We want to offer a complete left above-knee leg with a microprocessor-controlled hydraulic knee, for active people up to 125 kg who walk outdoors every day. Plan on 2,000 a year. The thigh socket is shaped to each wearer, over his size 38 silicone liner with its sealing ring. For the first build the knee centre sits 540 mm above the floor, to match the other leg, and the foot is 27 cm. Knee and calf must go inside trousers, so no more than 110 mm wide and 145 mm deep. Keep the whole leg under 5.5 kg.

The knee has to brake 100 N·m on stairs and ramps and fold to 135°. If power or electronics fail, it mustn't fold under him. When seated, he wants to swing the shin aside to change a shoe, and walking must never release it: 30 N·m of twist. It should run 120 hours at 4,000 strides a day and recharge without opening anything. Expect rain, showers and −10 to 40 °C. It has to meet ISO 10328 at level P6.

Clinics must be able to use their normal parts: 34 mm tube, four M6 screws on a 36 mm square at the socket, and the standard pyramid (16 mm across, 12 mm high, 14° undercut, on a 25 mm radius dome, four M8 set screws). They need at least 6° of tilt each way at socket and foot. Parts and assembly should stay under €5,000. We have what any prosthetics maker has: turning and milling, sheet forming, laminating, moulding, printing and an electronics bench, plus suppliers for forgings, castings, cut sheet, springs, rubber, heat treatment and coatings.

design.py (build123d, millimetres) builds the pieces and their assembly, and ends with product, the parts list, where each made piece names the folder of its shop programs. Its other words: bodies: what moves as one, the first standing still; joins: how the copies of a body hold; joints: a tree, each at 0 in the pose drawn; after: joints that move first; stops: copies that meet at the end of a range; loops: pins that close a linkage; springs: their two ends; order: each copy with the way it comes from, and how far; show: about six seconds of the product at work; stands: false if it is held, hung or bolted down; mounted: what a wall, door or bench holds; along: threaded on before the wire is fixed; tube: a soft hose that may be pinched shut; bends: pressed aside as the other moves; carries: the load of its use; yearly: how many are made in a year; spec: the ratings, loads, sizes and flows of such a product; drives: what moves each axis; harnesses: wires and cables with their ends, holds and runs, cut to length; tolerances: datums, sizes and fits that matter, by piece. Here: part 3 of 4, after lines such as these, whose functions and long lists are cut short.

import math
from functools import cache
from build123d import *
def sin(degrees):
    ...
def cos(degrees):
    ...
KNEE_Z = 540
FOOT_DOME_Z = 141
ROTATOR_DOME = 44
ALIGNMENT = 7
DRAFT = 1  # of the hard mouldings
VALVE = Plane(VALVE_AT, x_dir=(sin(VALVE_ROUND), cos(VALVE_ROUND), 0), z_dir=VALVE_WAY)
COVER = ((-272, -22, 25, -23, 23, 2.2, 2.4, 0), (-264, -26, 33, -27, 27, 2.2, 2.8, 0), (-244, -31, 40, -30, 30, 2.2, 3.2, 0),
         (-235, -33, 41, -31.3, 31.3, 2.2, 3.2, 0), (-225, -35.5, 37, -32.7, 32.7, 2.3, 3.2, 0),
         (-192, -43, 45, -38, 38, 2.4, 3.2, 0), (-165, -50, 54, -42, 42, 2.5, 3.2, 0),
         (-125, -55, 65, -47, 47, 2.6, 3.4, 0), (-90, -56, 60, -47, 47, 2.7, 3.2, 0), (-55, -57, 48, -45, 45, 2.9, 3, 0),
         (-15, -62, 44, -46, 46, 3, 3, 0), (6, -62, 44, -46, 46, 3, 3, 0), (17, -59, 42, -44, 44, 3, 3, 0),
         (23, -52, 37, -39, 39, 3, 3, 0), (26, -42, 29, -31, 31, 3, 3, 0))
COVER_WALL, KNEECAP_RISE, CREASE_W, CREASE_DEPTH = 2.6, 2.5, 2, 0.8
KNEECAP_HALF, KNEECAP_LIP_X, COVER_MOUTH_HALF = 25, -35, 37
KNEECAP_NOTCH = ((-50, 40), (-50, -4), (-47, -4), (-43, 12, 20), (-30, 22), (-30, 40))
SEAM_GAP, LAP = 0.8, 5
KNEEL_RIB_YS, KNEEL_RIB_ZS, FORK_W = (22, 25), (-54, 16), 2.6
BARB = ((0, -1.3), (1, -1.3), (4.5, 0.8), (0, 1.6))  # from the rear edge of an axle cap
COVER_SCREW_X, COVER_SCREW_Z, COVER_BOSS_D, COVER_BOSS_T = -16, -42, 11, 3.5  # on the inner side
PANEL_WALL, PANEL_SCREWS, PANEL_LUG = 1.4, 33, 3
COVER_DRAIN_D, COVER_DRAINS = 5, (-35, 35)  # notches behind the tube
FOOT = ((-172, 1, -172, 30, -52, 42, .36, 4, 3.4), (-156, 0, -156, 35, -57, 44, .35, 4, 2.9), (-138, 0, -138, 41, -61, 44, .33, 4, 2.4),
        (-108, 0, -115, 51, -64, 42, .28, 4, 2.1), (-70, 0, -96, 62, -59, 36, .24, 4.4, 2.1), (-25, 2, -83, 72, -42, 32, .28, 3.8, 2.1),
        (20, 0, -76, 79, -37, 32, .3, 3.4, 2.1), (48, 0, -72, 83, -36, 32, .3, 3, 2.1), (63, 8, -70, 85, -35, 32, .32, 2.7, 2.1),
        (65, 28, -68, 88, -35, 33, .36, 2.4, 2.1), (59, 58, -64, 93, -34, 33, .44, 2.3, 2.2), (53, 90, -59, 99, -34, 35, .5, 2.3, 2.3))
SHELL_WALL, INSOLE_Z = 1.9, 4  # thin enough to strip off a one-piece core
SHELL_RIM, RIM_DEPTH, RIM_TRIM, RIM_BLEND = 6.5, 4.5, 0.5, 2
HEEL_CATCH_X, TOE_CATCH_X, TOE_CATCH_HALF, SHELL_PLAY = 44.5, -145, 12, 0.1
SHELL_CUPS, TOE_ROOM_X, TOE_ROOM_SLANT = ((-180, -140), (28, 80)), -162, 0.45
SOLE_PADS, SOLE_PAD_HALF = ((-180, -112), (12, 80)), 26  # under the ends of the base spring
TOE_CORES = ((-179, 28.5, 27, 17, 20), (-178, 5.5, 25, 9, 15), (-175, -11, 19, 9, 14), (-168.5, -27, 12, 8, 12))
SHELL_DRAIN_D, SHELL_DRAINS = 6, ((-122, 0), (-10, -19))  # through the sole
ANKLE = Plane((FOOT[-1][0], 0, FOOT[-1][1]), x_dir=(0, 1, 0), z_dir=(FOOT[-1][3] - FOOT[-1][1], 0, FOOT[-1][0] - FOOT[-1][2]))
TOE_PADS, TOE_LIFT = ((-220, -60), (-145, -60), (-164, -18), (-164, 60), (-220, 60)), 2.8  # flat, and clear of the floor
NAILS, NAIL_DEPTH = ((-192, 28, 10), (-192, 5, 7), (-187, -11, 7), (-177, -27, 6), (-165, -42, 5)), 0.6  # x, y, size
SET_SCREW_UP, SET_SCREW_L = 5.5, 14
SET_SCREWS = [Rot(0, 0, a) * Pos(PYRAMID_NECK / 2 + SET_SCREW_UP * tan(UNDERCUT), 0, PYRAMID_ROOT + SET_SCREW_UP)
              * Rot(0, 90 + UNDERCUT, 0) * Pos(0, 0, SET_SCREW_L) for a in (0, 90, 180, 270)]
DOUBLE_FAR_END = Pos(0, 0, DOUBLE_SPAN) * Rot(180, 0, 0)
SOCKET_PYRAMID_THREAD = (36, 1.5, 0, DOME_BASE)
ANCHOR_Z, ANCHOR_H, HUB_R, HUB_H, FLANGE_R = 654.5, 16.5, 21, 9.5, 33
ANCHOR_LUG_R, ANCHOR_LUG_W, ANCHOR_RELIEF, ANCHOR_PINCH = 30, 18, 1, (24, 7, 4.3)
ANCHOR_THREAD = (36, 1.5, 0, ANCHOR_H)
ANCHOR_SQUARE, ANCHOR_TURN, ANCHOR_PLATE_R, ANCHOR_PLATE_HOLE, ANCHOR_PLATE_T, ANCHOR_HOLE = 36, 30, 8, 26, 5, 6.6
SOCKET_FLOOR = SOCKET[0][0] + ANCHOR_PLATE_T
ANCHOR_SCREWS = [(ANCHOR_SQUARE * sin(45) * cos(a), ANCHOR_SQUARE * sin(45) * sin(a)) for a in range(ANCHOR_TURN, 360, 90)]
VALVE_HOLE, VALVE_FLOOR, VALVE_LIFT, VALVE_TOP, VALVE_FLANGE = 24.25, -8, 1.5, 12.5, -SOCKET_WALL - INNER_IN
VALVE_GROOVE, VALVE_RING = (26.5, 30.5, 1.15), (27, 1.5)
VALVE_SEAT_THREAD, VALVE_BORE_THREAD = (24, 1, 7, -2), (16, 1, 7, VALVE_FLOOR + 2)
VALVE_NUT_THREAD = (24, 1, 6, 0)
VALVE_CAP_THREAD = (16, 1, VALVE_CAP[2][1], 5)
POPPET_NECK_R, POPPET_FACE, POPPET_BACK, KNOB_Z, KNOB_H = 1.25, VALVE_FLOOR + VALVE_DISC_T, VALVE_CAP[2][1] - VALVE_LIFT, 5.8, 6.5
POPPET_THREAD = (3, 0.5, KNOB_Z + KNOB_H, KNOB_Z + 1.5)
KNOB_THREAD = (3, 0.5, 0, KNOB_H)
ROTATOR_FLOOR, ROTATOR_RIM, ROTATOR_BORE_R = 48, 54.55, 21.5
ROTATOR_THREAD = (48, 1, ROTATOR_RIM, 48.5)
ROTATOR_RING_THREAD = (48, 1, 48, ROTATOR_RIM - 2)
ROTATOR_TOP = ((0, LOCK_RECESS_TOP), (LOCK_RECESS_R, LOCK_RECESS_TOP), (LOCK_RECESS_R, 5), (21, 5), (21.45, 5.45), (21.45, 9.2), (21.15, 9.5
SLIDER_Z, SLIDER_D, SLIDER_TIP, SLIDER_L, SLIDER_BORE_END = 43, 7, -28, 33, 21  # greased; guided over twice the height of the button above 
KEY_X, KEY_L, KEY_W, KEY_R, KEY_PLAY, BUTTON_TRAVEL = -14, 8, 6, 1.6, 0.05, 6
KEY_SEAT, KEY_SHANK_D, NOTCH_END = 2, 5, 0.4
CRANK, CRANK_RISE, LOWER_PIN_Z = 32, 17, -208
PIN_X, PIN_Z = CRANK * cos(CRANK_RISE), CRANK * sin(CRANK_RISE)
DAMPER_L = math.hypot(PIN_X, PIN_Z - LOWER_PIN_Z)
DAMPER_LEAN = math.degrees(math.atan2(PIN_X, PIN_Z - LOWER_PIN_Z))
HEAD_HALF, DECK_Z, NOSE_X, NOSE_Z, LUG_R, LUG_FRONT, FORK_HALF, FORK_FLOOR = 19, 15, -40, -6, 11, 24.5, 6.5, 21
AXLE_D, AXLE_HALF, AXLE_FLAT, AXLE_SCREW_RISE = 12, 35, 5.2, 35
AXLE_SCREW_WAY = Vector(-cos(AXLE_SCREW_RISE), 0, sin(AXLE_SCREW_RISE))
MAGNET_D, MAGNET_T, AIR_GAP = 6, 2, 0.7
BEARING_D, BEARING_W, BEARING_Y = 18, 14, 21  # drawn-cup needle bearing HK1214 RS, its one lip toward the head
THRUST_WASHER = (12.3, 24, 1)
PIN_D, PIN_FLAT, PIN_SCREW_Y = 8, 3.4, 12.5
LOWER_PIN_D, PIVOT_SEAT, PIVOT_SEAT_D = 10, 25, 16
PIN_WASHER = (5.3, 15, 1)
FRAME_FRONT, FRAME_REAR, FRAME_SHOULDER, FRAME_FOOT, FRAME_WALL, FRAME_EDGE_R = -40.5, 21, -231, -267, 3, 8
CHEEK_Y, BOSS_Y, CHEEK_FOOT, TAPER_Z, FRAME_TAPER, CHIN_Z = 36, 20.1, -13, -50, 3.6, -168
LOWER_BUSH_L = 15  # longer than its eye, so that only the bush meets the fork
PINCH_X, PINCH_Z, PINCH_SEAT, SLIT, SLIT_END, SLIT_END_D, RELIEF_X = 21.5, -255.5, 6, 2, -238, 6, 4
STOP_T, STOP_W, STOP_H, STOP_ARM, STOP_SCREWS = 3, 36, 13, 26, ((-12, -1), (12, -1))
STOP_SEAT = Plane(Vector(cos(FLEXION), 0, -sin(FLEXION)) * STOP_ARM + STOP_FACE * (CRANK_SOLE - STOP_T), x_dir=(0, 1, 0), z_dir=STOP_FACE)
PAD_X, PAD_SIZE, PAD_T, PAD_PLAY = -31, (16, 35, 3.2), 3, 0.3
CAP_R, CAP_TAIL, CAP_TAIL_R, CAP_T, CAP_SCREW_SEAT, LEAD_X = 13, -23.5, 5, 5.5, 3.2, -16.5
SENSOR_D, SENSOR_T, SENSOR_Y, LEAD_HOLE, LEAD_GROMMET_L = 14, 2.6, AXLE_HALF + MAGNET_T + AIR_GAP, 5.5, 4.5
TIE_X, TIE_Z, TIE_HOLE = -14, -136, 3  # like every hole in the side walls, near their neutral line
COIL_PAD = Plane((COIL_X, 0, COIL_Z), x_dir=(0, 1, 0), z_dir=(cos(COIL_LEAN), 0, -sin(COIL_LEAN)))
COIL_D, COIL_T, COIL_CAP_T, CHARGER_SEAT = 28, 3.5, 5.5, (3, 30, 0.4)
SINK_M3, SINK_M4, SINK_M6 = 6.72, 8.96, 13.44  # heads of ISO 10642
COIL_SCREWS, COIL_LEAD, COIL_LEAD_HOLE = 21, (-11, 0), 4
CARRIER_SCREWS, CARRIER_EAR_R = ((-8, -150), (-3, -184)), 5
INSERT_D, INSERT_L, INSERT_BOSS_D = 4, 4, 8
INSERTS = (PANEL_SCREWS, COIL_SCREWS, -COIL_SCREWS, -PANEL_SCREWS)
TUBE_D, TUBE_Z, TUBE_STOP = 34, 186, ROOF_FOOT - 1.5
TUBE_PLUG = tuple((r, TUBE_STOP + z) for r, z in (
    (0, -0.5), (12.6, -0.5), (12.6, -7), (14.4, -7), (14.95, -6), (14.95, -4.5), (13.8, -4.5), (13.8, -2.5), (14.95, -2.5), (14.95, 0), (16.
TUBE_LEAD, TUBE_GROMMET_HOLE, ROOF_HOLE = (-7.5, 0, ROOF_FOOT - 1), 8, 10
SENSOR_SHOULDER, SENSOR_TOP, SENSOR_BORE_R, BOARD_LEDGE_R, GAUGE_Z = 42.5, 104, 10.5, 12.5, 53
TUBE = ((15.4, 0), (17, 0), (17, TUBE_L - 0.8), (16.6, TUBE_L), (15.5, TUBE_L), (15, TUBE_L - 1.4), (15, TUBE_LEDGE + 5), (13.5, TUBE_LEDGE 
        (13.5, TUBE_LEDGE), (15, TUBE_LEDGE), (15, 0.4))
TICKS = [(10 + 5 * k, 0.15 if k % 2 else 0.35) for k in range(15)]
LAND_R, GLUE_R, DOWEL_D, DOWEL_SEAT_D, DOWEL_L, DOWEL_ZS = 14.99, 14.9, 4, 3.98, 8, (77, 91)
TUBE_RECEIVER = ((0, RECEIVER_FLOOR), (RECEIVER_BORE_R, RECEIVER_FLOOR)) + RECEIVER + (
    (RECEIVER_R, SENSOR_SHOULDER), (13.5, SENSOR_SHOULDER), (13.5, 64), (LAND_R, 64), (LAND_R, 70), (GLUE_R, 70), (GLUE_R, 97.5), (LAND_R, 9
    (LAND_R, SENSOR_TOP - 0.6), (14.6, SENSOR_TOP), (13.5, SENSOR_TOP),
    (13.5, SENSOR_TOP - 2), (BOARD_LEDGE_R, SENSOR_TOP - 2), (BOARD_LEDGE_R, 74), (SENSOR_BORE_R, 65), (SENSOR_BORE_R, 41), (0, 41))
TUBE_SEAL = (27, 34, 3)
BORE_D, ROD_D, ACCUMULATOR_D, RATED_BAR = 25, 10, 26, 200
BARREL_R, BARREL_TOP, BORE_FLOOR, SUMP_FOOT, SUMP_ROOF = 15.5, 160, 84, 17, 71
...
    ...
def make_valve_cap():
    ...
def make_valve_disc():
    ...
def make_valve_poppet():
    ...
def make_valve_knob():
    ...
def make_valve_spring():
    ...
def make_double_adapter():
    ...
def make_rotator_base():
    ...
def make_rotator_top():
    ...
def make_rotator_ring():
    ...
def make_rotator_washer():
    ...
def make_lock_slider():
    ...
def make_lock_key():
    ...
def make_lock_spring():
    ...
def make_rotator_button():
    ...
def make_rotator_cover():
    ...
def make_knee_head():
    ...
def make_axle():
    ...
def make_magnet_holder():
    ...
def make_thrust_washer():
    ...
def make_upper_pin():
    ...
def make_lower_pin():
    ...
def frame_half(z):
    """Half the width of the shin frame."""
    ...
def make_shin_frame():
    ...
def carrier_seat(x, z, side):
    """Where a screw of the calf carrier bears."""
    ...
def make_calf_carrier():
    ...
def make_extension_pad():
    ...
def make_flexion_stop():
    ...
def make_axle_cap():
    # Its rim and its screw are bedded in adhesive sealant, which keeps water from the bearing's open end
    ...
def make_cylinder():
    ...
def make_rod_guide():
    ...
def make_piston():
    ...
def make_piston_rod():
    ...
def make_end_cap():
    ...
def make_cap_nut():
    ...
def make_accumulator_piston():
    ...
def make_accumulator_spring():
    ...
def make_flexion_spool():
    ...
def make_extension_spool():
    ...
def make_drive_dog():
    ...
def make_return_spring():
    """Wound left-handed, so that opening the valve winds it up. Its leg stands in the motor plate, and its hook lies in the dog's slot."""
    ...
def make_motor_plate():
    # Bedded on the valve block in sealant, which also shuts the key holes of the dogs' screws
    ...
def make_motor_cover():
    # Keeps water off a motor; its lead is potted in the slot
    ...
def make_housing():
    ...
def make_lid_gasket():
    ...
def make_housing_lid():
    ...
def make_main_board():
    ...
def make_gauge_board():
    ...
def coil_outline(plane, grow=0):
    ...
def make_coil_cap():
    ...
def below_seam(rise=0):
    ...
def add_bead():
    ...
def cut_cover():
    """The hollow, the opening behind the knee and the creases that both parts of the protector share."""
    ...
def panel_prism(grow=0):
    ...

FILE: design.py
def make_shin_cover():
    with BuildPart() as cover:
        add(body(COVER))
        add_bead()
        add(below_seam(), mode=Mode.INTERSECT)
        add(body(COVER, 1.6) & (below_seam(LAP) & block((-80, -24), (-60, 60), (-80, 0))))
        cut_cover()
        hole((0, 0, COVER[0][0]), (0, 0, 1), TUBE_D + 1, 5)
        add(panel_prism(0.4) - body(COVER, PANEL_WALL + 0.2), mode=Mode.SUBTRACT)
        extrude(coil_outline(COIL_PAD, 0.5), 20, mode=Mode.SUBTRACT)
        for side in (1, -1):
            seat = COIL_PAD.from_local_coords((0, side * PANEL_SCREWS))
            add(peg(seat, COIL_PAD.z_dir, 12.5, 20) & body(COVER, 2.3))
            hole(seat, COIL_PAD.z_dir, 3.4, PANEL_LUG)
            hole(seat + COIL_PAD.z_dir * PANEL_LUG, COIL_PAD.z_dir, 9.5, 20)
        hole((PINCH_X, 0, PINCH_Z), (0, 1, 0), 9.5, 40)  # key hole for the tube clamp
        for angle in COVER_DRAINS:
            hole((TUBE_D / 2 * cos(angle) + 1, TUBE_D / 2 * sin(angle), COVER[0][0]), (0, 0, 1), COVER_DRAIN_D, COVER_WALL + 1)
    return cover.part


def make_knee_cover():
    with BuildPart() as cover:
        add(body(COVER))
        add_bead()
        with BuildSketch(Plane.YZ.offset(KNEECAP_LIP_X + 1)):
            with Locations((0, -10)):
                RectangleRounded(2 * KNEECAP_HALF, 110, 14)
        add(extrude(amount=-40, mode=Mode.PRIVATE) & body(COVER, -KNEECAP_RISE))
        add(below_seam(SEAM_GAP), mode=Mode.SUBTRACT)
        add(body(COVER, 1.4) & (below_seam(LAP) & block((-80, 28), (-60, 60), (-80, 0))), mode=Mode.SUBTRACT)
        cut_cover()
        add(block((-80, BOX_SEAT), (-KNEEL_RIB_YS[0], KNEEL_RIB_YS[0]), KNEEL_RIB_ZS) & body(COVER, COVER_WALL - KNEECAP_RISE), mode=Mode.SUBTRACT)
        add(block((KNEECAP_LIP_X, 60), (-COVER_MOUTH_HALF, COVER_MOUTH_HALF), (COVER[-3][0], 40)), mode=Mode.SUBTRACT)
        for side in (1, -1):
            extrude(outline(KNEECAP_NOTCH, Plane.XZ.offset(-side * (KNEECAP_HALF + 1))), 30, dir=(0, side, 0), mode=Mode.SUBTRACT)
            # A rib takes the load of kneeling to the frame
            add(block((-70, BOX_SEAT), [side * y for y in KNEEL_RIB_YS], KNEEL_RIB_ZS) & body(COVER, 2.3))
            # A fork slides over each axle cap and its tail, and a barb snaps in behind it
            plane = Plane.XZ.offset(-side * (CHEEK_Y + 1))
            fork = extrude(teardrop(plane, FORK_W) - teardrop(plane, 0.2), 12, dir=(0, side, 0), mode=Mode.PRIVATE)
            add(fork.split(Plane.YZ.offset(1), keep=Keep.BOTTOM) & body(COVER, 2.3))
            barb = outline([(CAP_R + x, side * (CHEEK_Y + CAP_T + y)) for x, y in BARB], Plane.XY)
            extrude(barb, 3, both=True)
        seat = Vector(COVER_SCREW_X, CHEEK_Y, COVER_SCREW_Z)
        add(peg(seat, (0, 1, 0), COVER_BOSS_D, 12) & body(COVER, 2.3))
        hole(seat, (0, 1, 0), 3.4, COVER_BOSS_T)
        hole(seat + (0, COVER_BOSS_T, 0), (0, 1, 0), 6.4, 12)
    return cover.part


def make_calf_panel():
    with BuildPart() as panel:
        add(panel_prism() & body(COVER))
        add(body(COVER, PANEL_WALL), mode=Mode.SUBTRACT)
        hole(COIL_PAD.origin, COIL_PAD.z_dir, 35, 20)
        for side in (1, -1):
            seat = COIL_PAD.from_local_coords((0, side * PANEL_SCREWS, PANEL_LUG))
            add(peg(seat, COIL_PAD.z_dir, 9, 20) & body(COVER, 0.8))
            hole(seat, COIL_PAD.z_dir, 3.4, PANEL_LUG)
            hole(seat + COIL_PAD.z_dir * 2.5, COIL_PAD.z_dir, 6.4, 20)
    return panel.part


# ---------------------------------------------------------------- tube and foot

def make_tube():
    with BuildPart() as tube:
        revolve(half_section(TUBE), Axis.Z)
        for z, depth in TICKS:
            add(block((-20, depth - TUBE_D / 2), (-10, 10), (z - 0.5, z + 0.5)), mode=Mode.SUBTRACT)
        for z in DOWEL_ZS:
            hole((0, 0, FOOT_DOME_Z + z - TUBE_Z), (0, 1, 0), DOWEL_SEAT_D, TUBE_D)
    return tube.part


def make_tube_plug():
    with BuildPart() as plug:
        revolve(half_section(TUBE_PLUG), Axis.Z)
        hole(Vector(TUBE_LEAD) - (0, 0, 2), (0, 0, 1), TUBE_GROMMET_HOLE, 4)
    return plug.part


def make_tube_receiver():
    with BuildPart() as receiver:
        revolve(half_section(TUBE_RECEIVER), Axis.Z)
        cut_receiver()
        for z in DOWEL_ZS:
            hole((0, 0, z), (0, 1, 0), DOWEL_SEAT_D, TUBE_D)
    return receiver.part


def make_tube_seal():
    return ring(*TUBE_SEAL)


def make_foot_adapter():
    with BuildPart() as adapter:
        extrude(outline(ADAPTER), ADAPTER_HALF, both=True)
        add(peg((0, 0, ADAPTER_FOOT), (0, 0, 1), 2 * ADAPTER_R, 60), mode=Mode.INTERSECT)
        add(Pos(0, 0, FOOT_DOME_Z) * pyramid_on_deck())
        for side in (1, -1):
            extrude(outline(ADAPTER_STEP, Plane.XZ.offset(-side * ADAPTER_WAIST)), ADAPTER_HALF, dir=(0, side, 0), mode=Mode.SUBTRACT)
            for z, depth in ADAPTER_BORES:
                hole((SPRING_X, side * ADAPTER_BORE_Y, z), (-1, 0, 0), ADAPTER_BORE_D, depth)
        for z in BOLT_ZS:
            hole((SPRING_X, 0, z), (-1, 0, 0), 8, 30)
    return adapter.part


def make_front_cap():
    (x0, z0), (x1, z1) = ADAPTER_FRONT
    with BuildPart() as cap:
        with BuildSketch(Plane(((x0 + x1) / 2, 0, (z0 + z1) / 2), x_dir=(0, 1, 0), z_dir=(z1 - z0, 0, x0 - x1))):
            RectangleRounded(25, math.hypot(x1 - x0, z1 - z0) - 1, 7)
        extrude(amount=3.5)
        fillet(cap.faces().sort_by(Axis((0, 0, 0), (z1 - z0, 0, x0 - x1)))[-1].edges(), 2.5)
        face_x = x0 + (x1 - x0) * (BOLT_ZS[0] - z0) / (z1 - z0)
        add(peg((face_x - 1.5, 0, BOLT_ZS[0]), (1, 0, 0), 6.4, 6))
    return cap.part


def make_rear_cap():
    width, height, thickness = CLAMP_PLATE
    seat = Plane.YZ.offset(CLAMP_PLATE_X).shift_origin((CLAMP_PLATE_X, 0, (ADAPTER_TOP + REAR_CAP_FOOT) / 2))
    with BuildPart() as cap:
        with BuildSketch(seat.offset(0.2)):
            RectangleRounded(REAR_CAP_W, ADAPTER_TOP - REAR_CAP_FOOT, 12)
        extrude(amount=REAR_CAP_X - CLAMP_PLATE_X, taper=DRAFT)
        fillet(cap.faces().sort_by(Axis.X)[-1].edges(), 6)
        with BuildSketch(seat):
            RectangleRounded(REAR_CAP_ROOM, ADAPTER_TOP - REAR_CAP_FOOT - 3 * REAR_CAP_WALL, 8)
        extrude(amount=REAR_CAP_X - CLAMP_PLATE_X - REAR_CAP_WALL, taper=DRAFT, mode=Mode.SUBTRACT)
        with BuildSketch(Plane.YZ.offset(CLAMP_PLATE_X)):
            with Locations((0, sum(BOLT_ZS) / 2)):
                RectangleRounded(width + 0.4, height + 0.4, 10.2)
        extrude(amount=thickness, mode=Mode.SUBTRACT)
    return cap.part


def make_clamp_plate():
    width, height, thickness = CLAMP_PLATE
    with BuildPart() as plate:
        with BuildSketch():
            RectangleRounded(width, height, 10)
            with GridLocations(0, BOLT_ZS[0] - BOLT_ZS[1], 1, 2):
                Circle(BOLT_HOLE / 2, mode=Mode.SUBTRACT)
        extrude(amount=thickness)
    return plate.part


def make_leaf_shim():
    with BuildPart() as shim:
        with BuildSketch():
            RectangleRounded(SHIM_W, FORE_STEM, FORE_TIP_R, align=(Align.CENTER, Align.MAX))
            with Locations(*[(0, z - SPRING_TOP) for z in BOLT_ZS]):
                Circle(BOLT_HOLE / 2, mode=Mode.SUBTRACT)
        extrude(amount=SHIM_T)
    return shim.part


def make_forefoot_spring():
    slope, middle_r = leaf_plane(*FORE_STATIONS[4]), FORE_R + FORE_T / 2
    with BuildPart(mode=Mode.PRIVATE) as taper:
        for k in range(-1, 10):
            h = FORE_BEND * k / 8
            x, z = FORE_X - FORE_R + middle_r * cos(h), SPRING_TOP - FORE_STEM - middle_r * sin(h)
            with BuildSketch(Plane((x, 0, z), x_dir=(0, 1, 0), z_dir=leaf_plane(x, z, h).x_dir)):
                Rectangle(FORE_W + (FORE_WAIST_W - FORE_W) * k / 8, 2 * FORE_T)
        loft()
    with BuildPart() as spring:
        extrude(leaf(FORE_STATIONS[6:], FORE_T), FORE_TOE_W / 2, both=True)
        add(block((-200, 0), (-FORE_SPLIT / 2, FORE_SPLIT / 2), (0, 50)), mode=Mode.SUBTRACT)
        fillet(spring.edges().filter_by(Axis.Z).group_by(Axis.X)[0], FORE_TIP_R)
        prong = ((FORE_SLOPE, FORE_SPLIT / 2), (FORE_SLOPE, FORE_TOE_W / 2), (0, FORE_WAIST_W / 2))
        extrude(outline((*[(s, -y) for s, y in prong[::-1]], *FORE_CROTCH, *prong), slope), FORE_T / 2, both=True)
        add(extrude(leaf(FORE_STATIONS[2:5], FORE_T), FORE_W, both=True, mode=Mode.PRIVATE) & taper.part)
        stem = ((0, FORE_TOP_W / 2, FORE_TIP_R), (FORE_STEM, FORE_W / 2), (FORE_STEM, -FORE_W / 2), (0, -FORE_TOP_W / 2, FORE_TIP_R))
        extrude(outline(stem, leaf_plane(*FORE_STATIONS[0])), FORE_T / 2, both=True)
        for z in BOLT_ZS:
            hole((FORE_X, 0, z), (1, 0, 0), BOLT_HOLE, FORE_T)
        for side in (1, -1):
            hole((TOE_SCREW_X, side * TOE_SCREW_Y, INSOLE_Z), (0, 0, 1), TOE_HOLE, 15)
    return spring.part


def make_heel_spring():
    with BuildPart() as spring:
        extrude(leaf(HEEL_STATIONS, HEEL_T), HEEL_W / 2, both=True)
        for z in BOLT_ZS:
            hole((CLAMP_PLATE_X, 0, z), (-1, 0, 0), BOLT_HOLE, HEEL_T)
    return spring.part


def make_base_spring():
    with BuildPart() as spring:
        extrude(outline(BASE, Plane.XY), BASE_T, dir=(0, 0, 1))
        for side in (1, -1):
            hole((TOE_SCREW_X, side * TOE_SCREW_Y, 0), (0, 0, 1), TOE_HOLE, BASE_T, sink=SINK_M4)
    return spring.part


def wedge_corners():
    """The wedge fills the room between the base spring and the heel spring's last straight."""
    under = [(x - HEEL_T / 2 * cos(h), z + HEEL_T / 2 * sin(h)) for x, z, h in (HEEL_STATIONS[-1], HEEL_STATIONS[-3])]
    return ((under[1][0] - 4, INSOLE_Z + BASE_T), (under[0][0], INSOLE_Z + BASE_T), *under)


def make_heel_wedge():
    # Microcellular polyurethane of 600 kg/m3, which gives a third of its height under the wearer
    with BuildPart() as wedge:
        extrude(outline(wedge_corners()), WEDGE_W / 2, both=True)
    return wedge.part


def nail(x, y, size):
    """A shallow flat on a toe."""
    at, normal = max(last().faces().sort_by(SortBy.AREA)[-1].find_intersection_points(Axis((x, y, 0), (0, 0, 1))), key=lambda hit: hit[0].Z)
    return drafted(at - normal * NAIL_DEPTH, normal, 1.1 * size, 3, 45)


def toe_core(x, y, length, width, depth):
    with BuildPart(mode=Mode.PRIVATE) as core:
        with BuildSketch(Plane((x, y, -1))):
            RectangleRounded(length, width, 0.4 * width)
        extrude(amount=depth + 1, taper=2)
    return core.part


@cache
def foot_outside():
    with BuildPart(mode=Mode.PRIVATE) as foot:
        add(last())
        split(bisect_by=ANKLE.offset(-RIM_TRIM), keep=Keep.BOTTOM)
        fillet(foot.faces().filter_by(GeomType.PLANE).sort_by(Axis.Z)[-1].edges(), RIM_BLEND)
        extrude(outline(TOE_PADS, Plane.XY), TOE_LIFT, both=True, mode=Mode.SUBTRACT)
        add([nail(*row) for row in NAILS], mode=Mode.SUBTRACT)
    return foot.part


@cache
def foot_room():
    """The hollow of the shell: each end of the base spring lies in a cup, under a tongue at its tip and a ledge at its heel, and the ankle has a rim."""
    top = INSOLE_Z + BASE_T
    seat = extrude(offset(outline(BASE, Plane.XY), SHELL_PLAY, mode=Mode.PRIVATE), top, dir=(0, 0, 1), mode=Mode.PRIVATE)
    with BuildPart(mode=Mode.PRIVATE) as room:
        add(last(SHELL_WALL))
        add(seat & block(SHELL_CUPS[0], (-70, 70), (0, top)))
        for xs in SOLE_PADS:
            add(block(xs, (-SOLE_PAD_HALF, SOLE_PAD_HALF), (-1, INSOLE_Z)), mode=Mode.SUBTRACT)
        split(bisect_by=Plane.YZ.offset(TOE_ROOM_X))
        split(bisect_by=ANKLE.offset(-RIM_DEPTH), keep=Keep.BOTTOM)
        for xs in SHELL_CUPS:
            add(block(xs, (-SOLE_PAD_HALF, SOLE_PAD_HALF), (0, top)) - seat, mode=Mode.SUBTRACT)
        for xs, half in (((-180, TOE_CATCH_X), TOE_CATCH_HALF), ((HEEL_CATCH_X, 80), 50)):
            add(block(xs, (-half, half), (top, top + SHELL_WALL)), mode=Mode.SUBTRACT)
        add(across(((-180, top), (TOE_CATCH_X - 1, top), (TOE_ROOM_X, 40), (-180, 40)), SHELL_WALL / 2), mode=Mode.SUBTRACT)
        with BuildSketch(ANKLE):
            half = math.dist(FOOT[-1][:2], FOOT[-1][2:4]) / 2
            with Locations((0, half)):
                Ellipse(FOOT[-1][5] - SHELL_RIM, half - SHELL_RIM - 1)
        extrude(amount=RIM_DEPTH + 1, both=True)
        for at in SHELL_DRAINS:
            add(peg((*at, INSOLE_Z + 1), (0, 0, -1), SHELL_DRAIN_D, 2 * INSOLE_Z) & last())
    return room.part


def make_foot_shell():
    with BuildPart() as shell:
        add(foot_outside())
        add([foot_room(), *[toe_core(*row) for row in TOE_CORES]], mode=Mode.SUBTRACT)
    return shell.part


# ---------------------------------------------------------------- bought parts

def screw(d, length, head, key):
    """A screw that bears at z = 0. head: its half section from the shank outward and up."""
    top, lead = head[-1][1], min(0.12 * d, 0.6)
    with BuildPart() as part:
        revolve(half_section(((0, -length), (d / 2 - lead, -length), (d / 2, lead - length), *head, (0, top))), Axis.Z)
        with BuildSketch(Plane.XY.offset(top)):
            RegularPolygon(key / 2, 6, major_radius=False)
        extrude(amount=-0.4 * d, mode=Mode.SUBTRACT)
    return part.part


def back_up_ring():
    with BuildPart() as part:
        add(ring(*BACK_UP_RING))
        add(block((0, MOUTH_D), (-0.15, 0.15), (-2, 3)).rotate(Axis.X, 45), mode=Mode.SUBTRACT)
    return part.part


def cap_screw(d, length, head_d, key):
    return screw(d, length, ((d / 2, 0), (head_d / 2, 0), (head_d / 2, 0.9 * d), (0.45 * head_d, d)), key)


def button_screw(d, length, head_d, key):
    return screw(d, length, ((d / 2, 0), (head_d / 2, 0), (head_d / 2, 0.1 * d), (0.4 * d, 0.55 * d, -0.8 * d)), key)


def sunk_screw(d, length, head_d, key):
    return screw(d, length, ((d / 2, (d - head_d) / 2), (head_d / 2, 0)), key)


def set_screw(d, length, key):
    return screw(d, length, ((d / 2, 0),), key)


def tapping_screw(length):
    return screw(2.2, length, ((1.1, 0), (2.1, 0), (2.1, 1), (1.4, 1.8)), 1.5)


def lock_nut(d, flats, height, top):
    with BuildPart() as part:
        with BuildSketch():
            RegularPolygon(flats / 2, 6, major_radius=False)
            Circle(d / 2, mode=Mode.SUBTRACT)
        extrude(amount=height)
        revolve(half_section(((d / 2, height), (0.47 * flats, height), (0.4 * flats, top), (d / 2, top))), Axis.Z)
    return part.part


def o_ring(bore, cord):
    with BuildPart() as part:
        Torus((bore + cord) / 2, cord / 2)
    return part.part


def make_check_valve():
    """Shut, as it rests; it opens toward +z."""
    return turned(((1.25, 0), (CHECK_D / 2, 0), (CHECK_D / 2, CHECK_L), (1.75, CHECK_L), (1.75, 5), (0, 5), (0, 2), (1.25, 2)))


def make_relief_valve():
    """Shut, as it rests; it opens toward -z."""
    return turned(((1.75, 0), (CHECK_D / 2, 0), (CHECK_D / 2, RELIEF_L), (1, RELIEF_L), (1, RELIEF_L - 2), (0, RELIEF_L - 2), (0, 2), (1.75, 2)))


def make_gearmotor():
    """Planetary gearhead with a threaded nose at z = 0, coreless motor, and encoder; the lead leaves a boss on its back."""
    nose_d, _, _, nose_l = MOTOR_NOSE
    with BuildPart() as motor:
        add(peg((0, 0, 0), (0, 0, -1), MOTOR_D, MOTOR_L))
        add(peg((0, 0, nose_l), (0, 0, -1), nose_d, nose_l + MOTOR_L + 1.8))
        hole((0, 0, nose_l), (0, 0, -1), MOTOR_SHAFT_D + 0.04, nose_l + 6)
    return motor.part


def make_motor_shaft():
    with BuildPart() as shaft:
        add(peg((0, 0, -6), (0, 0, 1), MOTOR_SHAFT_D, 6 + MOTOR_SHAFT_L))
        add(block((MOTOR_FLAT, 2), (-2, 2), (MOTOR_SHAFT_L - 3.5, MOTOR_SHAFT_L)), mode=Mode.SUBTRACT)
    return shaft.part


def make_cell():
    with BuildPart() as cell:
        Box(*CELL_SIZE)
        fillet(cell.edges().filter_by(Axis.Z), 3)
    return cell.part


def make_coil():
    with BuildPart() as coil:
        add(ring(0, COIL_D, COIL_T))
        hole((*COIL_LEAD, 0), (0, 0, 1), 3, COIL_T)
    return coil.part


def make_grommet(hole_d=GROMMET_HOLE):
    r, lip = hole_d / 2, hole_d / 2 + GROMMET_LIP
    return turned(((1.4, -1.8), (lip, -1.8), (lip, -1), (r, -1), (r, 1), (lip, 1), (lip, 1.8), (1.4, 1.8)))


def make_strain_gauge():
    with BuildPart() as gauge:
        revolve(half_section([(SENSOR_BORE_R - t, z) for t, z in ((0.8, -6), (0, -6), (0, 6), (2, 6), (2, 3), (0.8, 3))]), Axis.Z)
        add(block((0, 20), (-3.5, 3.5), (-6, 6)), mode=Mode.INTERSECT)
    return gauge.part


# ---------------------------------------------------------------- places

UP, DOWN, FRONT, REAR, INNER, OUTER = (0, 0, 1), (0, 0, -1), (-1, 0, 0), (1, 0, 0), (0, 1, 0), (0, -1, 0)
SIDES = (-1, 1)
ALONG_Y = Rot(-90, 0, 0)
KNEE = Pos(0, 0, KNEE_Z)
ROTATOR = KNEE * Pos(0, 0, ROTATOR_DOME)
SOCKET_JOINT = ROTATOR * DOUBLE_FAR_END
FOOT_JOINT = Pos(0, 0, FOOT_DOME_Z)
PYRAMID_JOINTS = (SOCKET_JOINT, ROTATOR, KNEE, FOOT_JOINT)
SUCTION = VALVE.location
SLIDE = KNEE * Pos(SLIDER_TIP, 0, SLIDER_Z) * Rot(0, 90, 0)
DAMPER = KNEE * Pos(0, 0, LOWER_PIN_Z) * Rot(0, DAMPER_LEAN, 0)
ROD_END = DAMPER * Pos(0, 0, DAMPER_L)
THROTTLES = [DAMPER * Pos(VALVE_X, side * VALVE_Y) * Rot(0, 0, 90 + 90 * side) for side in SIDES]
SPOOLS = [DAMPER * Pos(VALVE_X, side * VALVE_Y) for side in SIDES]
COIL = KNEE * COIL_PAD.location
RETURN_SPRING = SPOOLS[0] * Pos(0, 0, PLATE_FLOOR)
STOP = KNEE * STOP_SEAT.location
MAIN_BOARD = KNEE * BOARD.location
GAUGES = [FOOT_JOINT * Pos(0, 0, GAUGE_Z) * Rot(0, 0, angle) for angle in (180, 0)]


def both_sides(x, y, z):
    """A place on each side of the knee, facing outward."""
    return [KNEE * Pos(x, side * y, z) * Rot(-90 * side, 0, 0) for side in SIDES]


def gland(section, root):
    """The middle of the seal groove whose root has this radius."""
    return Pos(0, 0, sum(p[1] for p in section if p[0] == root) / 2)


def copies(piece, places):
    return [where * piece for where in places]


if __name__ == "__main__":
    sunk_m3x10 = sunk_screw(3, 10, SINK_M3, 2)
    assembly = Compound(children=[
        Location() * make_socket_frame(),  # Socket frame-1
        Location() * make_inner_socket(),  # Inner socket-1
        Location() * make_liner(),  # Liner-1
        Location() * make_liner_seal(),  # Liner seal-1
        Pos(0, 0, ANCHOR_Z) * make_anchor(),  # Anchor-1
        Pos(0, 0, SOCKET_FLOOR - ANCHOR_PLATE_T) * make_anchor_plate(),  # Anchor plate-1
        *copies(sunk_screw(6, 18, SINK_M6, 4), [Pos(*at, SOCKET_FLOOR) for at in ANCHOR_SCREWS]),  # Anchor screw
        SOCKET_JOINT * make_socket_pyramid(),  # Socket pyramid-1
        SUCTION * make_valve_seat(),  # Valve seat-1
        SUCTION * Pos(0, 0, VALVE_FLANGE - VALVE_GROOVE[2] / 2) * o_ring(*VALVE_RING),  # Valve O-ring-1
        SUCTION * make_valve_nut(),  # Valve nut-1
        SUCTION * Pos(0, 0, VALVE_FLOOR) * make_valve_disc(),  # Valve disc-1
        SUCTION * make_valve_poppet(),  # Valve poppet-1
        SUCTION * Pos(0, 0, POPPET_BACK) * make_valve_spring(),  # Valve spring-1
        SUCTION * make_valve_cap(),  # Valve cap-1
        SUCTION * Pos(0, 0, KNOB_Z) * make_valve_knob(),  # Valve knob-1
        ROTATOR * make_double_adapter(),  # Double adapter-1

        *copies(set_screw(8, SET_SCREW_L, 4), [joint * screw_at for joint in PYRAMID_JOINTS for screw_at in SET_SCREWS]),  # Alignment screw

        ROTATOR * make_rotator_top(),  # Rotator top-1
        KNEE * make_rotator_base(),  # Rotator base-1
        KNEE * make_rotator_ring(),  # Rotator ring-1
        *copies(make_rotator_washer(), [KNEE * Pos(0, 0, ROTATOR_FLOOR), ROTATOR * Pos(0, 0, ROTATOR_TOP[7][1])]),  # Rotator washer
        SLIDE * make_lock_slider(),  # Lock slider-1
        SLIDE * Pos(0, 0, SLIDER_L) * make_lock_spring(),  # Lock spring-1
        KNEE * Pos(KEY_X, 0, SLIDER_Z + KEY_SEAT) * make_lock_key(),  # Lock key-1
        KNEE * make_rotator_button(),  # Rotator button-1
        KNEE * make_rotator_cover(),  # Rotator cover-1

        KNEE * make_knee_head(),  # Knee head-1
        KNEE * Rot(0, 180 + AXLE_SCREW_RISE, 0) * ALONG_Y * make_axle(),  # Axle-1
        KNEE * place(AXLE_SCREW_WAY * (AXLE_FLAT + 10), AXLE_SCREW_WAY) * set_screw(5, 10, 2.5),  # Axle screw-1
        KNEE * Pos(0, AXLE_HALF, 0) * ALONG_Y * make_magnet_holder(),  # Magnet holder-1
        KNEE * Pos(0, AXLE_HALF, 0) * ALONG_Y * ring(0, MAGNET_D, MAGNET_T),  # Axle magnet-1
        KNEE * Pos(PIN_X, 0, PIN_Z) * ALONG_Y * make_upper_pin(),  # Upper pin-1
        KNEE * place((PIN_X + PIN_FLAT + 6, PIN_SCREW_Y, PIN_Z), REAR) * set_screw(4, 6, 2),  # Upper pin screw-1
        KNEE * make_shin_frame(),  # Shin frame-1
        *copies(ring(AXLE_D, BEARING_D, BEARING_W), both_sides(0, BEARING_Y, 0)),  # Needle bearing
        *copies(make_thrust_washer(), both_sides(0, BOSS_Y - THRUST_WASHER[2], 0)),  # Thrust washer
        *copies(make_axle_cap(), both_sides(0, CHEEK_Y, 0)),  # Axle cap
        *copies(sunk_m3x10, both_sides(CAP_TAIL, CHEEK_Y + CAP_SCREW_SEAT, 0)),  # Cap screw
        KNEE * Pos(0, SENSOR_Y, 0) * ALONG_Y * ring(0, SENSOR_D, SENSOR_T),  # Angle sensor-1
        KNEE * Pos(0, 0, NOSE_Z - PAD_T) * make_extension_pad(),  # Extension pad-1
        STOP * make_flexion_stop(),  # Flexion stop-1
        *copies(sunk_screw(3, 8, SINK_M3, 2), [STOP * Pos(*at, STOP_T) for at in STOP_SCREWS]),  # Stop screw
        DAMPER * ALONG_Y * make_lower_pin(),  # Lower pin-1
        *copies(ring(*PIN_WASHER), both_sides(0, PIVOT_SEAT, LOWER_PIN_Z)),  # Lower pin washer
        *copies(button_screw(5, 8, 9.5, 3), both_sides(0, PIVOT_SEAT + PIN_WASHER[2], LOWER_PIN_Z)),  # Lower pin screw
        KNEE * make_tube_plug(),  # Tube plug-1
        KNEE * gland(TUBE_PLUG, 13.8) * o_ring(27, 1.5),  # Plug O-ring-1
        KNEE * Pos(TUBE_LEAD) * make_grommet(TUBE_GROMMET_HOLE),  # Tube grommet-1
        *copies(cap_screw(5, 16, 8.5, 4), [KNEE * place((PINCH_X, PINCH_SEAT, PINCH_Z), INNER), Pos(0, 0, ANCHOR_Z) * place(ANCHOR_PINCH, INNER)]),  # Pinch screw

        DAMPER * make_cylinder(),  # Cylinder-1
        *copies(ring(0, PLUG_D, PLUG_D), [DAMPER * place(mouth, way) for mouth, way, *_ in PASSAGES]),  # Passage plug
        *copies(ring(0, TOP_PLUG_D, TOP_PLUG_D), [DAMPER * Pos(VALVE_X, y, BLOCK_TOP - TOP_PLUG_D) for y in RISER_YS]),  # Riser plug
        DAMPER * place((FILL_X, 0, GALLERY_Z), REAR) * ring(*FILL_WASHER),  # Fill washer-1
        DAMPER * place((FILL_X + FILL_WASHER[2], 0, GALLERY_Z), REAR) * button_screw(5, 6, 9.5, 3),  # Fill plug-1
        *copies(make_check_valve(), [DAMPER * Pos(at[:3]) for at in LOWER_VALVES[:2] + UPPER_VALVES[:2]]),  # Check valve
        *copies(make_relief_valve(), [DAMPER * Pos(at[:3]) for at in (LOWER_VALVES[2], UPPER_VALVES[2])]),  # Relief valve
        DAMPER * make_piston_rod(),  # Piston rod-1
        DAMPER * make_piston(),  # Piston-1
        DAMPER * gland(PISTON, PISTON_GROOVE_R) * o_ring(19.8, 1.8),  # Piston seal-1
        DAMPER * gland(PISTON, PISTON_GROOVE_R) * Pos(0, 0, -GLIDE_RING[2] / 2) * ring(*GLIDE_RING),  # Glide ring-1
        ROD_END * Pos(0, -6, 0) * ALONG_Y * ring(PIN_D, BUSH_D, 12),  # Eye bush-1
        DAMPER * Pos(0, -LOWER_BUSH_L / 2, 0) * ALONG_Y * ring(LOWER_PIN_D, LOWER_BUSH_D, LOWER_BUSH_L),  # Lower bush-1
        DAMPER * make_rod_guide(),  # Rod guide-1
        DAMPER * gland(GUIDE, 11.8) * Pos(0, 0, -BACK_UP_RING[2] / 2) * o_ring(23.5, 1.5),  # Guide O-ring-1
        DAMPER * Pos(0, 0, GUIDE[5][1] - BACK_UP_RING[2]) * back_up_ring(),  # Back-up ring-1
        DAMPER * Pos(0, 0, ROD_SEAL_Z) * turned(ROD_SEAL),  # Rod seal-1
        DAMPER * Pos(0, 0, ROD_BUSH_Z) * ring(ROD_D, 12, 8),  # Rod bush-1
        DAMPER * Pos(0, 0, WIPER_Z) * turned(WIPER),  # Wiper-1
        DAMPER * make_accumulator_piston(),  # Accumulator piston-1
        DAMPER * gland(ACCUMULATOR, 11.35) * o_ring(22.5, 2),  # Accumulator seal-1
        DAMPER * Pos(0, 0, SPRING_SEAT) * make_accumulator_spring(),  # Accumulator spring-1
        DAMPER * make_end_cap(),  # End cap-1
        DAMPER * Pos(0, 0, SUMP_FOOT - CAP_NUT_H) * make_cap_nut(),  # Cap nut-1
        SPOOLS[0] * make_flexion_spool(),  # Flexion spool-1
        SPOOLS[1] * make_extension_spool(),  # Extension spool-1
        *copies(ring(0, STOP_PIN_D, STOP_PIN_L), [s * place(STOP_PIN_FOOT, REAR) for s in SPOOLS]),  # Stop pin
        *copies(make_drive_dog(), SPOOLS),  # Drive dog
        *copies(o_ring(4.3, 1), [s * gland(SPOOL, SPOOL_SEAL_R) for s in SPOOLS]),  # Spool seal
        *copies(set_screw(2, 3, 0.9), [s * place((MOTOR_FLAT + 3, 0, DOG_SCREW_Z), REAR) for s in SPOOLS]),  # Dog screw
        *copies(ring(*SPOOL_BEARING), [s * Pos(0, 0, PLATE_FLOOR) for s in SPOOLS]),  # Spool bearing
        RETURN_SPRING * make_return_spring(),  # Return spring-1
        DAMPER * make_motor_plate(),  # Motor plate-1
        *copies(make_gearmotor(), [t * Pos(0, 0, PLATE_FOOT) for t in THROTTLES]),  # Valve motor
        *copies(make_motor_shaft(), [s * Pos(0, 0, PLATE_FOOT) for s in SPOOLS]),  # Motor shaft
        *copies(cap_screw(3, 22, 5.5, 2.5), [DAMPER * place((PLATE_SCREW_X, side * PLATE_SCREW_Y, PLATE_FOOT), DOWN) for side in SIDES]),  # Plate screw
        *copies(make_motor_cover(), THROTTLES),  # Motor cover
        DAMPER * Pos(PROBE_AT) * ring(0, PROBE_D, PROBE_L),  # Oil sensor-1

        KNEE * make_housing(),  # Housing-1
        *copies(make_grommet(), [KNEE * place(at, way) for at, way in GROMMETS]),  # Grommet
        MAIN_BOARD * make_main_board(),  # Main board-1
        *copies(tapping_screw(6.5), [MAIN_BOARD * Pos(*at, BOARD_T) for at in BOARD_HOLES]),  # Board screw
        KNEE * Pos(BOX_FLOOR - CELL_SIZE[0] / 2, 0, CELL_Z) * make_cell(),  # Battery-1
        KNEE * make_lid_gasket(),  # Lid gasket-1
        KNEE * make_housing_lid(),  # Housing lid-1
        KNEE * place(SOUND_HOLE, FRONT) * ring(0, 8, 0.3),  # Sound vent-1
        *copies(button_screw(3, 12, 5.7, 2), [KNEE * place((LID_X, 0, z), FRONT) for z in EAR_ZS]),  # Housing screw
        *copies(tapping_screw(6.5), [KNEE * place((LID_X, y, z), FRONT) for y, z in LID_POSTS]),  # Lid screw
        KNEE * place((LEAD_X, CHEEK_Y, 0), OUTER) * ring(4, LEAD_HOLE, LEAD_GROMMET_L),  # Lead grommet-1
        KNEE * make_calf_carrier(),  # Calf carrier-1
        *copies(ring(3, INSERT_D, -INSERT_L), [COIL * Pos(0, v) for v in INSERTS]),  # Carrier insert
        *copies(button_screw(3, 6, 5.7, 2), [KNEE * place(carrier_seat(*at, side), (0, side, 0)) for side in SIDES for at in CARRIER_SCREWS]),  # Carrier screw
        COIL * make_coil(),  # Charging coil-1
        COIL * make_coil_cap(),  # Coil cap-1
        *copies(sunk_m3x10, [COIL * Pos(0, side * COIL_SCREWS, COIL_CAP_T) for side in SIDES]),  # Coil screw

        KNEE * make_shin_cover(),  # Shin cover-1
        KNEE * make_knee_cover(),  # Knee cover-1
        KNEE * place((COVER_SCREW_X, CHEEK_Y + COVER_BOSS_T, COVER_SCREW_Z), INNER) * button_screw(3, 8, 5.7, 2),  # Cover screw-1
        KNEE * make_calf_panel(),  # Calf panel-1
        *copies(button_screw(3, 10, 5.7, 2), [COIL * Pos(0, side * PANEL_SCREWS, PANEL_LUG + 2.5) for side in SIDES]),  # Panel screw

        Pos(0, 0, TUBE_Z) * make_tube(),  # Tube-1
        FOOT_JOINT * make_tube_receiver(),  # Tube receiver-1
        *copies(ring(0, DOWEL_D, DOWEL_L), [FOOT_JOINT * place((0, TUBE_D / 2, z), OUTER) for z in DOWEL_ZS]),  # Tube dowel
        FOOT_JOINT * Pos(0, 0, SENSOR_SHOULDER) * make_tube_seal(),  # Tube seal-1
        *copies(make_strain_gauge(), GAUGES),  # Strain gauge
        FOOT_JOINT * Pos(0, 0, SENSOR_TOP - 2) * make_gauge_board(),  # Gauge board-1

        Location() * make_foot_adapter(),  # Foot adapter-1
        Location() * make_front_cap(),  # Front cap-1
        Location() * make_rear_cap(),  # Rear cap-1
        Location() * make_forefoot_spring(),  # Forefoot spring-1
        Location() * make_heel_spring(),  # Heel spring-1
        *copies(make_leaf_shim(), [Plane.YZ.offset(x - SHIM_T).location * Pos(0, SPRING_TOP) for x in (FORE_X, HEEL_X)]),  # Leaf shim
        Plane.YZ.offset(CLAMP_PLATE_X).location * Pos(0, sum(BOLT_ZS) / 2) * make_clamp_plate(),  # Clamp plate-1
        *copies(button_screw(8, 25, 14, 5), [place((CLAMP_PLATE_X + CLAMP_PLATE[2], 0, z), REAR) for z in BOLT_ZS]),  # Foot bolt
        Pos(0, 0, INSOLE_Z) * make_base_spring(),  # Base spring-1
        *copies(sunk_screw(4, 20, SINK_M4, 2.5), [place((TOE_SCREW_X, side * TOE_SCREW_Y, INSOLE_Z), DOWN) for side in SIDES]),  # Toe screw
        *copies(lock_nut(4, 7, 3.2, 5), [Pos(TOE_SCREW_X, side * TOE_SCREW_Y, INSOLE_Z + BASE_T + FORE_T) for side in SIDES]),  # Toe nut
        Location() * make_heel_wedge(),  # Heel wedge-1
        Location() * make_foot_shell(),  # Foot shell-1
    ])


# ---------------------------------------------------------------- product

def thread(male, d, pitch, start, end):
    return {"male": male, "d": d, "pitch": pitch, "from": [0, 0, start], "to": [0, 0, end]}


def made(material, finish, *names):
    return {name: {"folder": name.lower().replace(" ", "_"), "material": material, "finish": finish,
                   **({"threads": THREADS[name]} if name in THREADS else {})} for name in names}


def unit(name, material, finish, grams, **more):
    return {"bought": name, "material": material, "finish": finish, "grams": grams, **more}


def each(name, count=2, first=1):
    return [f"{name}-{k}" for k in range(first, first + count)]


def one(*names):
    return [f"{name}-1" for name in names]


def put(names, way=None, travel=30):
    return {"put": [names] if isinstance(names, str) else names, **({"from": list(way), "travel": travel} if way else {})}


def from_both_sides(name, travel=30):
    return [put(f"{name}-1", OUTER, travel), put(f"{name}-2", INNER, travel)]


def group(name, *steps):
    return {"group": name, "steps": list(steps)}


def joint(name, kind, on, moves, where, axis, **more):
    return {"name": name, "type": kind, "on": on, "moves": moves, "at": point(where, 0, 0, 0), "axis": heading(where, *axis), **more}


def alignment_screws(k):
    """Copy and place of the four set screws of a pyramid joint."""
    return list(zip(each("Alignment screw", 4, 4 * k + 1), [PYRAMID_JOINTS[k] * screw_at for screw_at in SET_SCREWS]))


def tighten(k):
    return [put(name, heading(where, *UP), 20) for name, where in alignment_screws(k)]


def alignment(k, name, on, moves, receiver, pyramid):
    """A pyramid joint tilts once its screws are backed off."""
    screws = [joint(copy.lower(), "screw", receiver, copy.lower(), where, UP, pitch=1.25, range=[0, 13 * 360], comes_out=True)
              for copy, where in alignment_screws(k)]
    tilt = [-ALIGNMENT, ALIGNMENT]
    return [joint(name, "ball", on, moves, PYRAMID_JOINTS[k], UP, range={"tilt": tilt, "lean": tilt, "turn": [-2, 2]},
                  after={s["name"]: BACK_OFF for s in screws}, holds_by=[alignment_screws(k)[0][0], pyramid]), *screws]


def knee(*at):
    return point(KNEE, *at)


def socket(reference):
    return {"board": "Main board-1", "ref": reference}


def lead(copy, where, out, row):
    return {"on": copy, "by": "lead", "at": point(where, 0, 0, 0), "out": heading(where, *out), "row": heading(where, *row), "pitch": 0.9}


def motor_lead(k):
    return lead(f"Valve motor-{k + 1}", THROTTLES[k] * Pos(0, -MOTOR_NOSE[0] / 2, MOTOR_LEAD_Z), OUTER, REAR)


def by_wall(x, side, z, gap):
    """A point inside a side wall of the frame."""
    return knee(x, side * (frame_half(z) - FRAME_WALL - gap), z)


def taped(at, along, on="Shin frame-1"):
    return {"by": "tape", "on": on, "at": at, "along": along}


def potted(k):
    """Sealant shuts a grommet round its wires."""
    return {"by": "glue", "on": f"Grommet-{k + 1}", "at": knee(*GROMMETS[k][0]), "along": GROMMETS[k][1]}


def inline(name, out, mates, **more):
    """One half of a plug pair, sealed with gel."""
    on, at, poles = PLUG_PAIRS[name]
    return {"on": on, "by": f"PicoBlade {poles}", "at": knee(*at), "out": out, "row": INNER, "mates": mates, **more}


def pigtail_plug(name, out, mates, **more):
    """Its housing goes on at the bench, once the wires are out through their grommet or cover."""
    return inline(name, out, mates, fitted_in_place=True, **more)


def pigtail(k, name, length):
    """From a grommet round the housing's foot to a plug on its back."""
    x, y, _ = PLUG_PAIRS[name][1]
    return ["seal", length, knee((GROMMET_X + x) / 2, (GROMMETS[k][0][1] + y) / 2, BOX_BOTTOM - 7), knee(x, y, BOX_BOTTOM), name]


def motor_harness(k, name, mates):
    """A motor's lead goes in and out with the damper. It is tied beside the open window, between a loop for its plug and a bow that follows the rocking."""
    side = SIDES[k]
    return {"name": name.title(), "after": "Upper pin screw-1",
            "ends": {"plug": pigtail_plug(name, UP, mates), "motor": motor_lead(k)},
            "holds": {"wall": {"tie": "Shin frame-1", "at": by_wall(TIE_X, side, TIE_Z, 1.5), "along": DOWN}},
            "runs": [["plug", 70, knee(-27, side * 17, -108), knee(-20, side * 22, -100), by_wall(TIE_X, side, -110, 3.5), "wall", 85, by_wall(-7, side, -162, 3.5),
                      by_wall(9, side, -172, 3.5), by_wall(19, side, -190, 3), "motor"]],
            "wires": wires(MOTOR_NETS[k], "plug", "motor")}


def with_oil_sensor(harness):
    """The thermistor shares the flexion motor's plug, and hangs from the same tie in a loop of its own."""
    return {**harness, "ends": {**harness["ends"], "oil": lead("Oil sensor-1", DAMPER * Pos(PROBE_AT), DOWN, REAR)},
            "runs": harness["runs"] + [["wall", 90, knee(-14, -21, -160), knee(0, -18.5, -174), knee(14, -17.5, -162), "oil"]],
            "wires": harness["wires"] + wires(OIL_NETS, "plug", "oil", first=7)}


def spare_turn(start, end):
    """A turn of lead in the tube, so that its plug can be drawn out and held."""
    return [knee(-11 * cos(a), -11 * sin(a), start + (end - start) * a / 360) for a in range(0, 361, 60)]


def wires(nets, start, end, first=1, step=1, size="AWG30", amps=0.01):
    signals = iter(("white", "blue", "yellow", "green"))
    return [[net, f"{start}.{first + step * k}", f"{end}.{k + 1}", f"{size} PTFE {RAIL_COLOURS.get(net) or next(signals)}",
             0.4 if net in COIL_NETS or net[-3:-1] == "_M" else amps] for k, net in enumerate(nets)]


RAIL_COLOURS = {"BAT": "red", "+3V0": "red", "GND": "black", "OIL": "violet"}
PLUG_PAIRS = {"flexion": ("Housing-1", (-28, -14, -128), 8), "extension": ("Housing-1", (-28, 15, -128), 6), "coil": ("Housing-1", (-28, -4, -128), 2),
              "angle": ("Shin frame-1", (-22, 28.5, -52), 4), "tube": ("Tube-1", (-11, 0, -260), 4)}
BACK_OFF = 1170
ALIGNED = {f"{name} alignment.{way}": 0 for name in ("socket", "foot") for way in ("tilt", "lean", "turn")}
THREADS = {
    "Anchor": [thread(False, *ANCHOR_THREAD)], "Socket pyramid": [thread(True, *SOCKET_PYRAMID_THREAD)],
    "Valve seat": [thread(True, *VALVE_SEAT_THREAD), thread(False, *VALVE_BORE_THREAD)],
    "Valve nut": [thread(False, *VALVE_NUT_THREAD)], "Valve cap": [thread(True, *VALVE_CAP_THREAD)],
    "Valve poppet": [thread(True, *POPPET_THREAD)], "Valve knob": [thread(False, *KNOB_THREAD)],
    "Rotator base": [thread(True, *ROTATOR_THREAD)], "Rotator ring": [thread(False, *ROTATOR_RING_THREAD)],
    "Cylinder": [thread(False, *BARREL_THREAD), thread(False, *SUMP_THREAD)],
    "Rod guide": [thread(True, *GUIDE_THREAD)], "End cap": [thread(True, *END_CAP_THREAD)],
    "Piston": [thread(False, *PISTON_THREAD)], "Piston rod": [thread(True, *ROD_THREAD)], "Cap nut": [thread(False, *CAP_NUT_THREAD)],
}
SOLE = one("Base spring", "Heel wedge", "Foot shell") + each("Toe screw") + each("Toe nut")
EXPANDERS = each("Passage plug", len(PASSAGES)) + each("Riser plug", len(RISER_YS))
PRESSED_VALVES = each("Check valve", 4) + each("Relief valve")
VALVE_SPOOLS = dict(enumerate(one("Flexion spool", "Extension spool"), 1))
SEAL_IN_LINER = "transfemoral silicone liner with sealing ring, size 38"
GEARMOTOR = "coreless gear motor 10 x 38, 3.7 V 0.42 A, back-drivable 64:1 planetary gearbox on ball bearings, with magnetic encoder"
ROD_UP, ROD_DOWN, BLOCK_SIDE = (heading(DAMPER, *way) for way in (UP, DOWN, REAR))
ALUMINIUM, TITANIUM, BLACK = "aluminium 7075-T6", "titanium grade 5", "#2b2d33 plastic"

product = {
    "name": "Above-knee prosthesis with a hydraulic microprocessor knee",
    "yearly": 2000,  # legs with this knee and foot; each socket is formed over a model of its wearer
    "pieces": {
        **made("PC", "#38383c plastic", "Socket frame"),
        **made("LDPE", "clear", "Inner socket"),
        **made("silicone", "#a3b9d3 plastic", "Valve disc"),
        **made("foam", "black rubber", "Lid gasket"),  # closed-cell EPDM
        **made("acetal (POM)", "#c9ccd6 plastic", "Valve seat", "Valve nut", "Valve poppet", "Valve knob"),
        **made("acetal (POM)", BLACK, "Valve cap", "Flexion stop", "Thrust washer"),
        **made("PET", BLACK, "Leaf shim"),
        **made("stainless steel 304", "stainless steel", "Valve spring", "Lock spring"),
        **made("spring steel", "blackened steel", "Accumulator spring", "Return spring"),
        **made(TITANIUM, "stainless steel", "Double adapter", "Rotator top", "Rotator base", "Rotator ring", "Knee head", "Tube receiver", "Foot adapter"),
        **made(TITANIUM, "#3a3b40 anodised titanium", "Anchor", "Socket pyramid"),
        **made("phosphor bronze", "bronze", "Rotator washer", "Lock slider", "Piston"),
        **made("stainless steel 316", "stainless steel", "Drive dog", "Cap nut", "Clamp plate"),
        **made("stainless steel 420", "stainless steel", "Upper pin", "Lower pin", "Piston rod", "Flexion spool", "Extension spool", "Lock key"),
        **made("bearing steel 100Cr6", "chrome", "Axle"),
        **made("PA6-GF30", "#9299a3 plastic", "Rotator button"),
        **made("TPU", "#9299a3 plastic", "Rotator cover"),
        **made("TPU", BLACK, "Shin cover", "Knee cover", "Calf panel", "Front cap", "Rear cap"),  # 55 Shore D
        **made("PA6-GF30", BLACK, "Calf carrier"),
        **made("PC-ABS", BLACK, "Axle cap", "Coil cap", "Housing"),
        **made("PBT-GF30", BLACK, "Motor cover"),
        **made(ALUMINIUM, "#3a3b40 anodised aluminium", "Shin frame"),
        **made(ALUMINIUM, "#b8a678 anodised aluminium", "Cylinder", "Rod guide", "End cap"),
        **made(ALUMINIUM, "aluminium", "Anchor plate", "Magnet holder", "Accumulator piston", "Motor plate", "Tube plug", "Tube"),
        **made("aluminium 5052-H32", "aluminium", "Housing lid"),
        **made("spring steel", "black paint", "Forefoot spring", "Heel spring", "Base spring"),
        **made("rubber NBR", "black rubber", "Extension pad", "Tube seal"),
        **made("foam", "#8d9096 plastic", "Heel wedge"),
        **made("rubber", "#dca67a plastic", "Foot shell"),
        **made("FR4", "green", "Main board", "Gauge board"),
        **{name: {"bought": size, "material": "stainless steel 316", "finish": "stainless steel"} for name, size in {
            "Axle screw": "ISO4026 M5x10", "Upper pin screw": "ISO4026 M4x6", "Dog screw": "ISO4026 M2x3",
            "Cap screw": "ISO10642 M3x10", "Stop screw": "ISO10642 M3x8", "Housing screw": "ISO7380 M3x12", "Coil screw": "ISO10642 M3x10",
            "Toe screw": "ISO10642 M4x20", "Toe nut": "ISO10511 M4", "Lower pin screw": "ISO7380 M5x8", "Panel screw": "ISO7380 M3x10", "Foot bolt": "ISO7380 M8x25",
            "Anchor screw": "ISO10642 M6x18", "Cover screw": "ISO7380 M3x8", "Pinch screw": "ISO4762 M5x16",  # pinch screws of class A4-80, for 7 N m
            "Carrier screw": "ISO7380 M3x6", "Plate screw": "ISO4762 M3x22", "Tube dowel": "ISO2338 4x8",
            "Board screw": "TAPPING 2.2x6.5", "Lid screw": "TAPPING 2.2x6.5", "Fill plug": "ISO7380 M5x6", "Stop pin": "ISO2338 1.5x8"}.items()},
        "Alignment screw": {"bought": "ISO4026 M8x14", "material": "alloy steel 42CrMo4", "finish": "steel"},  # class 45H, zinc-nickel plated
        "Carrier insert": {"bought": "INSERT M3x4"},
        "Axle magnet": unit("neodymium disc magnet 6 x 2, magnetised across its diameter", "steel", "steel", 0.4),
        **{name: {"bought": size, "material": "rubber NBR"} for name, size in {
            "Valve O-ring": "ORING 27x1.5", "Piston seal": "ORING 19.8x1.8", "Guide O-ring": "ORING 23.5x1.5",
            "Accumulator seal": "ORING 22.5x2", "Plug O-ring": "ORING 27x1.5", "Spool seal": "ORING 4.3x1"}.items()},
        "Liner": unit(SEAL_IN_LINER, "silicone", "#a3b9d3 plastic", 375),
        "Liner seal": unit(SEAL_IN_LINER, "silicone", "#5f8fbf plastic", 40),
        "Needle bearing": unit("sealed needle bearing HK1214 RS, 12 x 18 x 14", "bearing steel 100Cr6", "steel", 11),
        "Eye bush": unit("wrapped PTFE-lined plain bush 8 x 10 x 12", "phosphor bronze", "bronze", 2.4),
        "Lower bush": unit("wrapped PTFE-lined plain bush 10 x 12 x 15", "phosphor bronze", "bronze", 3.8),
        "Lower pin washer": unit("large washer 5.3 x 15 x 1 to ISO 7093", "stainless steel 316", "stainless steel", 1.2),
        "Rod bush": unit("wrapped PTFE-lined plain bush 10 x 12 x 8", "phosphor bronze", "bronze", 2),

        "Rod seal": unit("polyurethane U-cup rod seal 10 x 14 x 3.5, 400 bar", "TPU", "blue plastic", 0.3),
        "Wiper": unit("snap-in rod wiper 10 x 14 x 2.6 / 3.7", "rubber NBR", "black rubber", 0.3),
        "Glide ring": unit("polyurethane glide ring for a bore of 25, 400 bar", "TPU", "blue plastic", 0.2),
        "Back-up ring": unit("scarf-cut PTFE back-up ring 23.6 x 26 x 1", "PTFE", "white plastic", 0.2, flexible=True),
        "Fill washer": unit("copper sealing washer 5 x 9 x 1 to DIN 7603", "copper", "copper", 0.4),
        "Relief valve": unit(f"press-in relief valve 5.5 x 10, opens at {RATED_BAR} bar", "stainless steel 304", "stainless steel", 1.4),
        "Check valve": unit("press-in ball check valve 5.5 x 7.3, high flow, 280 bar", "stainless steel 304", "stainless steel", 1),
        "Passage plug": unit("pull-type expander plug 4 x 4, 450 bar", "stainless steel 304", "stainless steel", 0.4),
        "Riser plug": unit("pull-type expander plug 6 x 6, 450 bar", "stainless steel 304", "stainless steel", 1.2),
        "Valve motor": unit(GEARMOTOR, "steel", "steel", 15, threads=[thread(True, *MOTOR_NOSE)]),
        "Motor shaft": unit(GEARMOTOR, "steel", "steel", 0.4),
        "Spool bearing": unit("thrust ball bearing F2-6, 2 x 6 x 3", "bearing steel 100Cr6", "steel", 0.5),
        "Oil sensor": unit("NTC temperature sensor 10 kohm in a sleeve 3 x 15, with lead", "stainless steel 304", "stainless steel", 0.5),
        "Angle sensor": unit("potted Hall angle sensor 14 x 2.6, 3 V, with lead", "PBT-GF30", "black plastic", 1),
        "Battery": unit("Li-ion battery 103450, 3.7 V 2 Ah, with protection circuit, thermistor and lead", "aluminium", "#3b6fb0 plastic", 38),
        "Charging coil": unit("potted Qi receiver coil 28 x 3.5, 15 uH, 2.5 W, with ferrite, holding magnet and solder eyelets", "copper", "copper", 8),
        "Strain gauge": unit("full-bridge strain gauge sensor 3 kohm, matched to titanium, covered, with lead", "PET", "#c8892b plastic", 0.2),
        "Sound vent": unit("waterproof acoustic vent 8 x 0.3, a membrane on a self-adhesive polyester ring", "PET", "black plastic", 0.1),
        "Lead grommet": unit("sleeve grommet 4 x 5.5 x 4.5", "rubber EPDM", "black rubber", 0.1),
        "Tube grommet": unit("slit cable grommet 2.8 x 8", "rubber EPDM", "black rubber", 0.2),
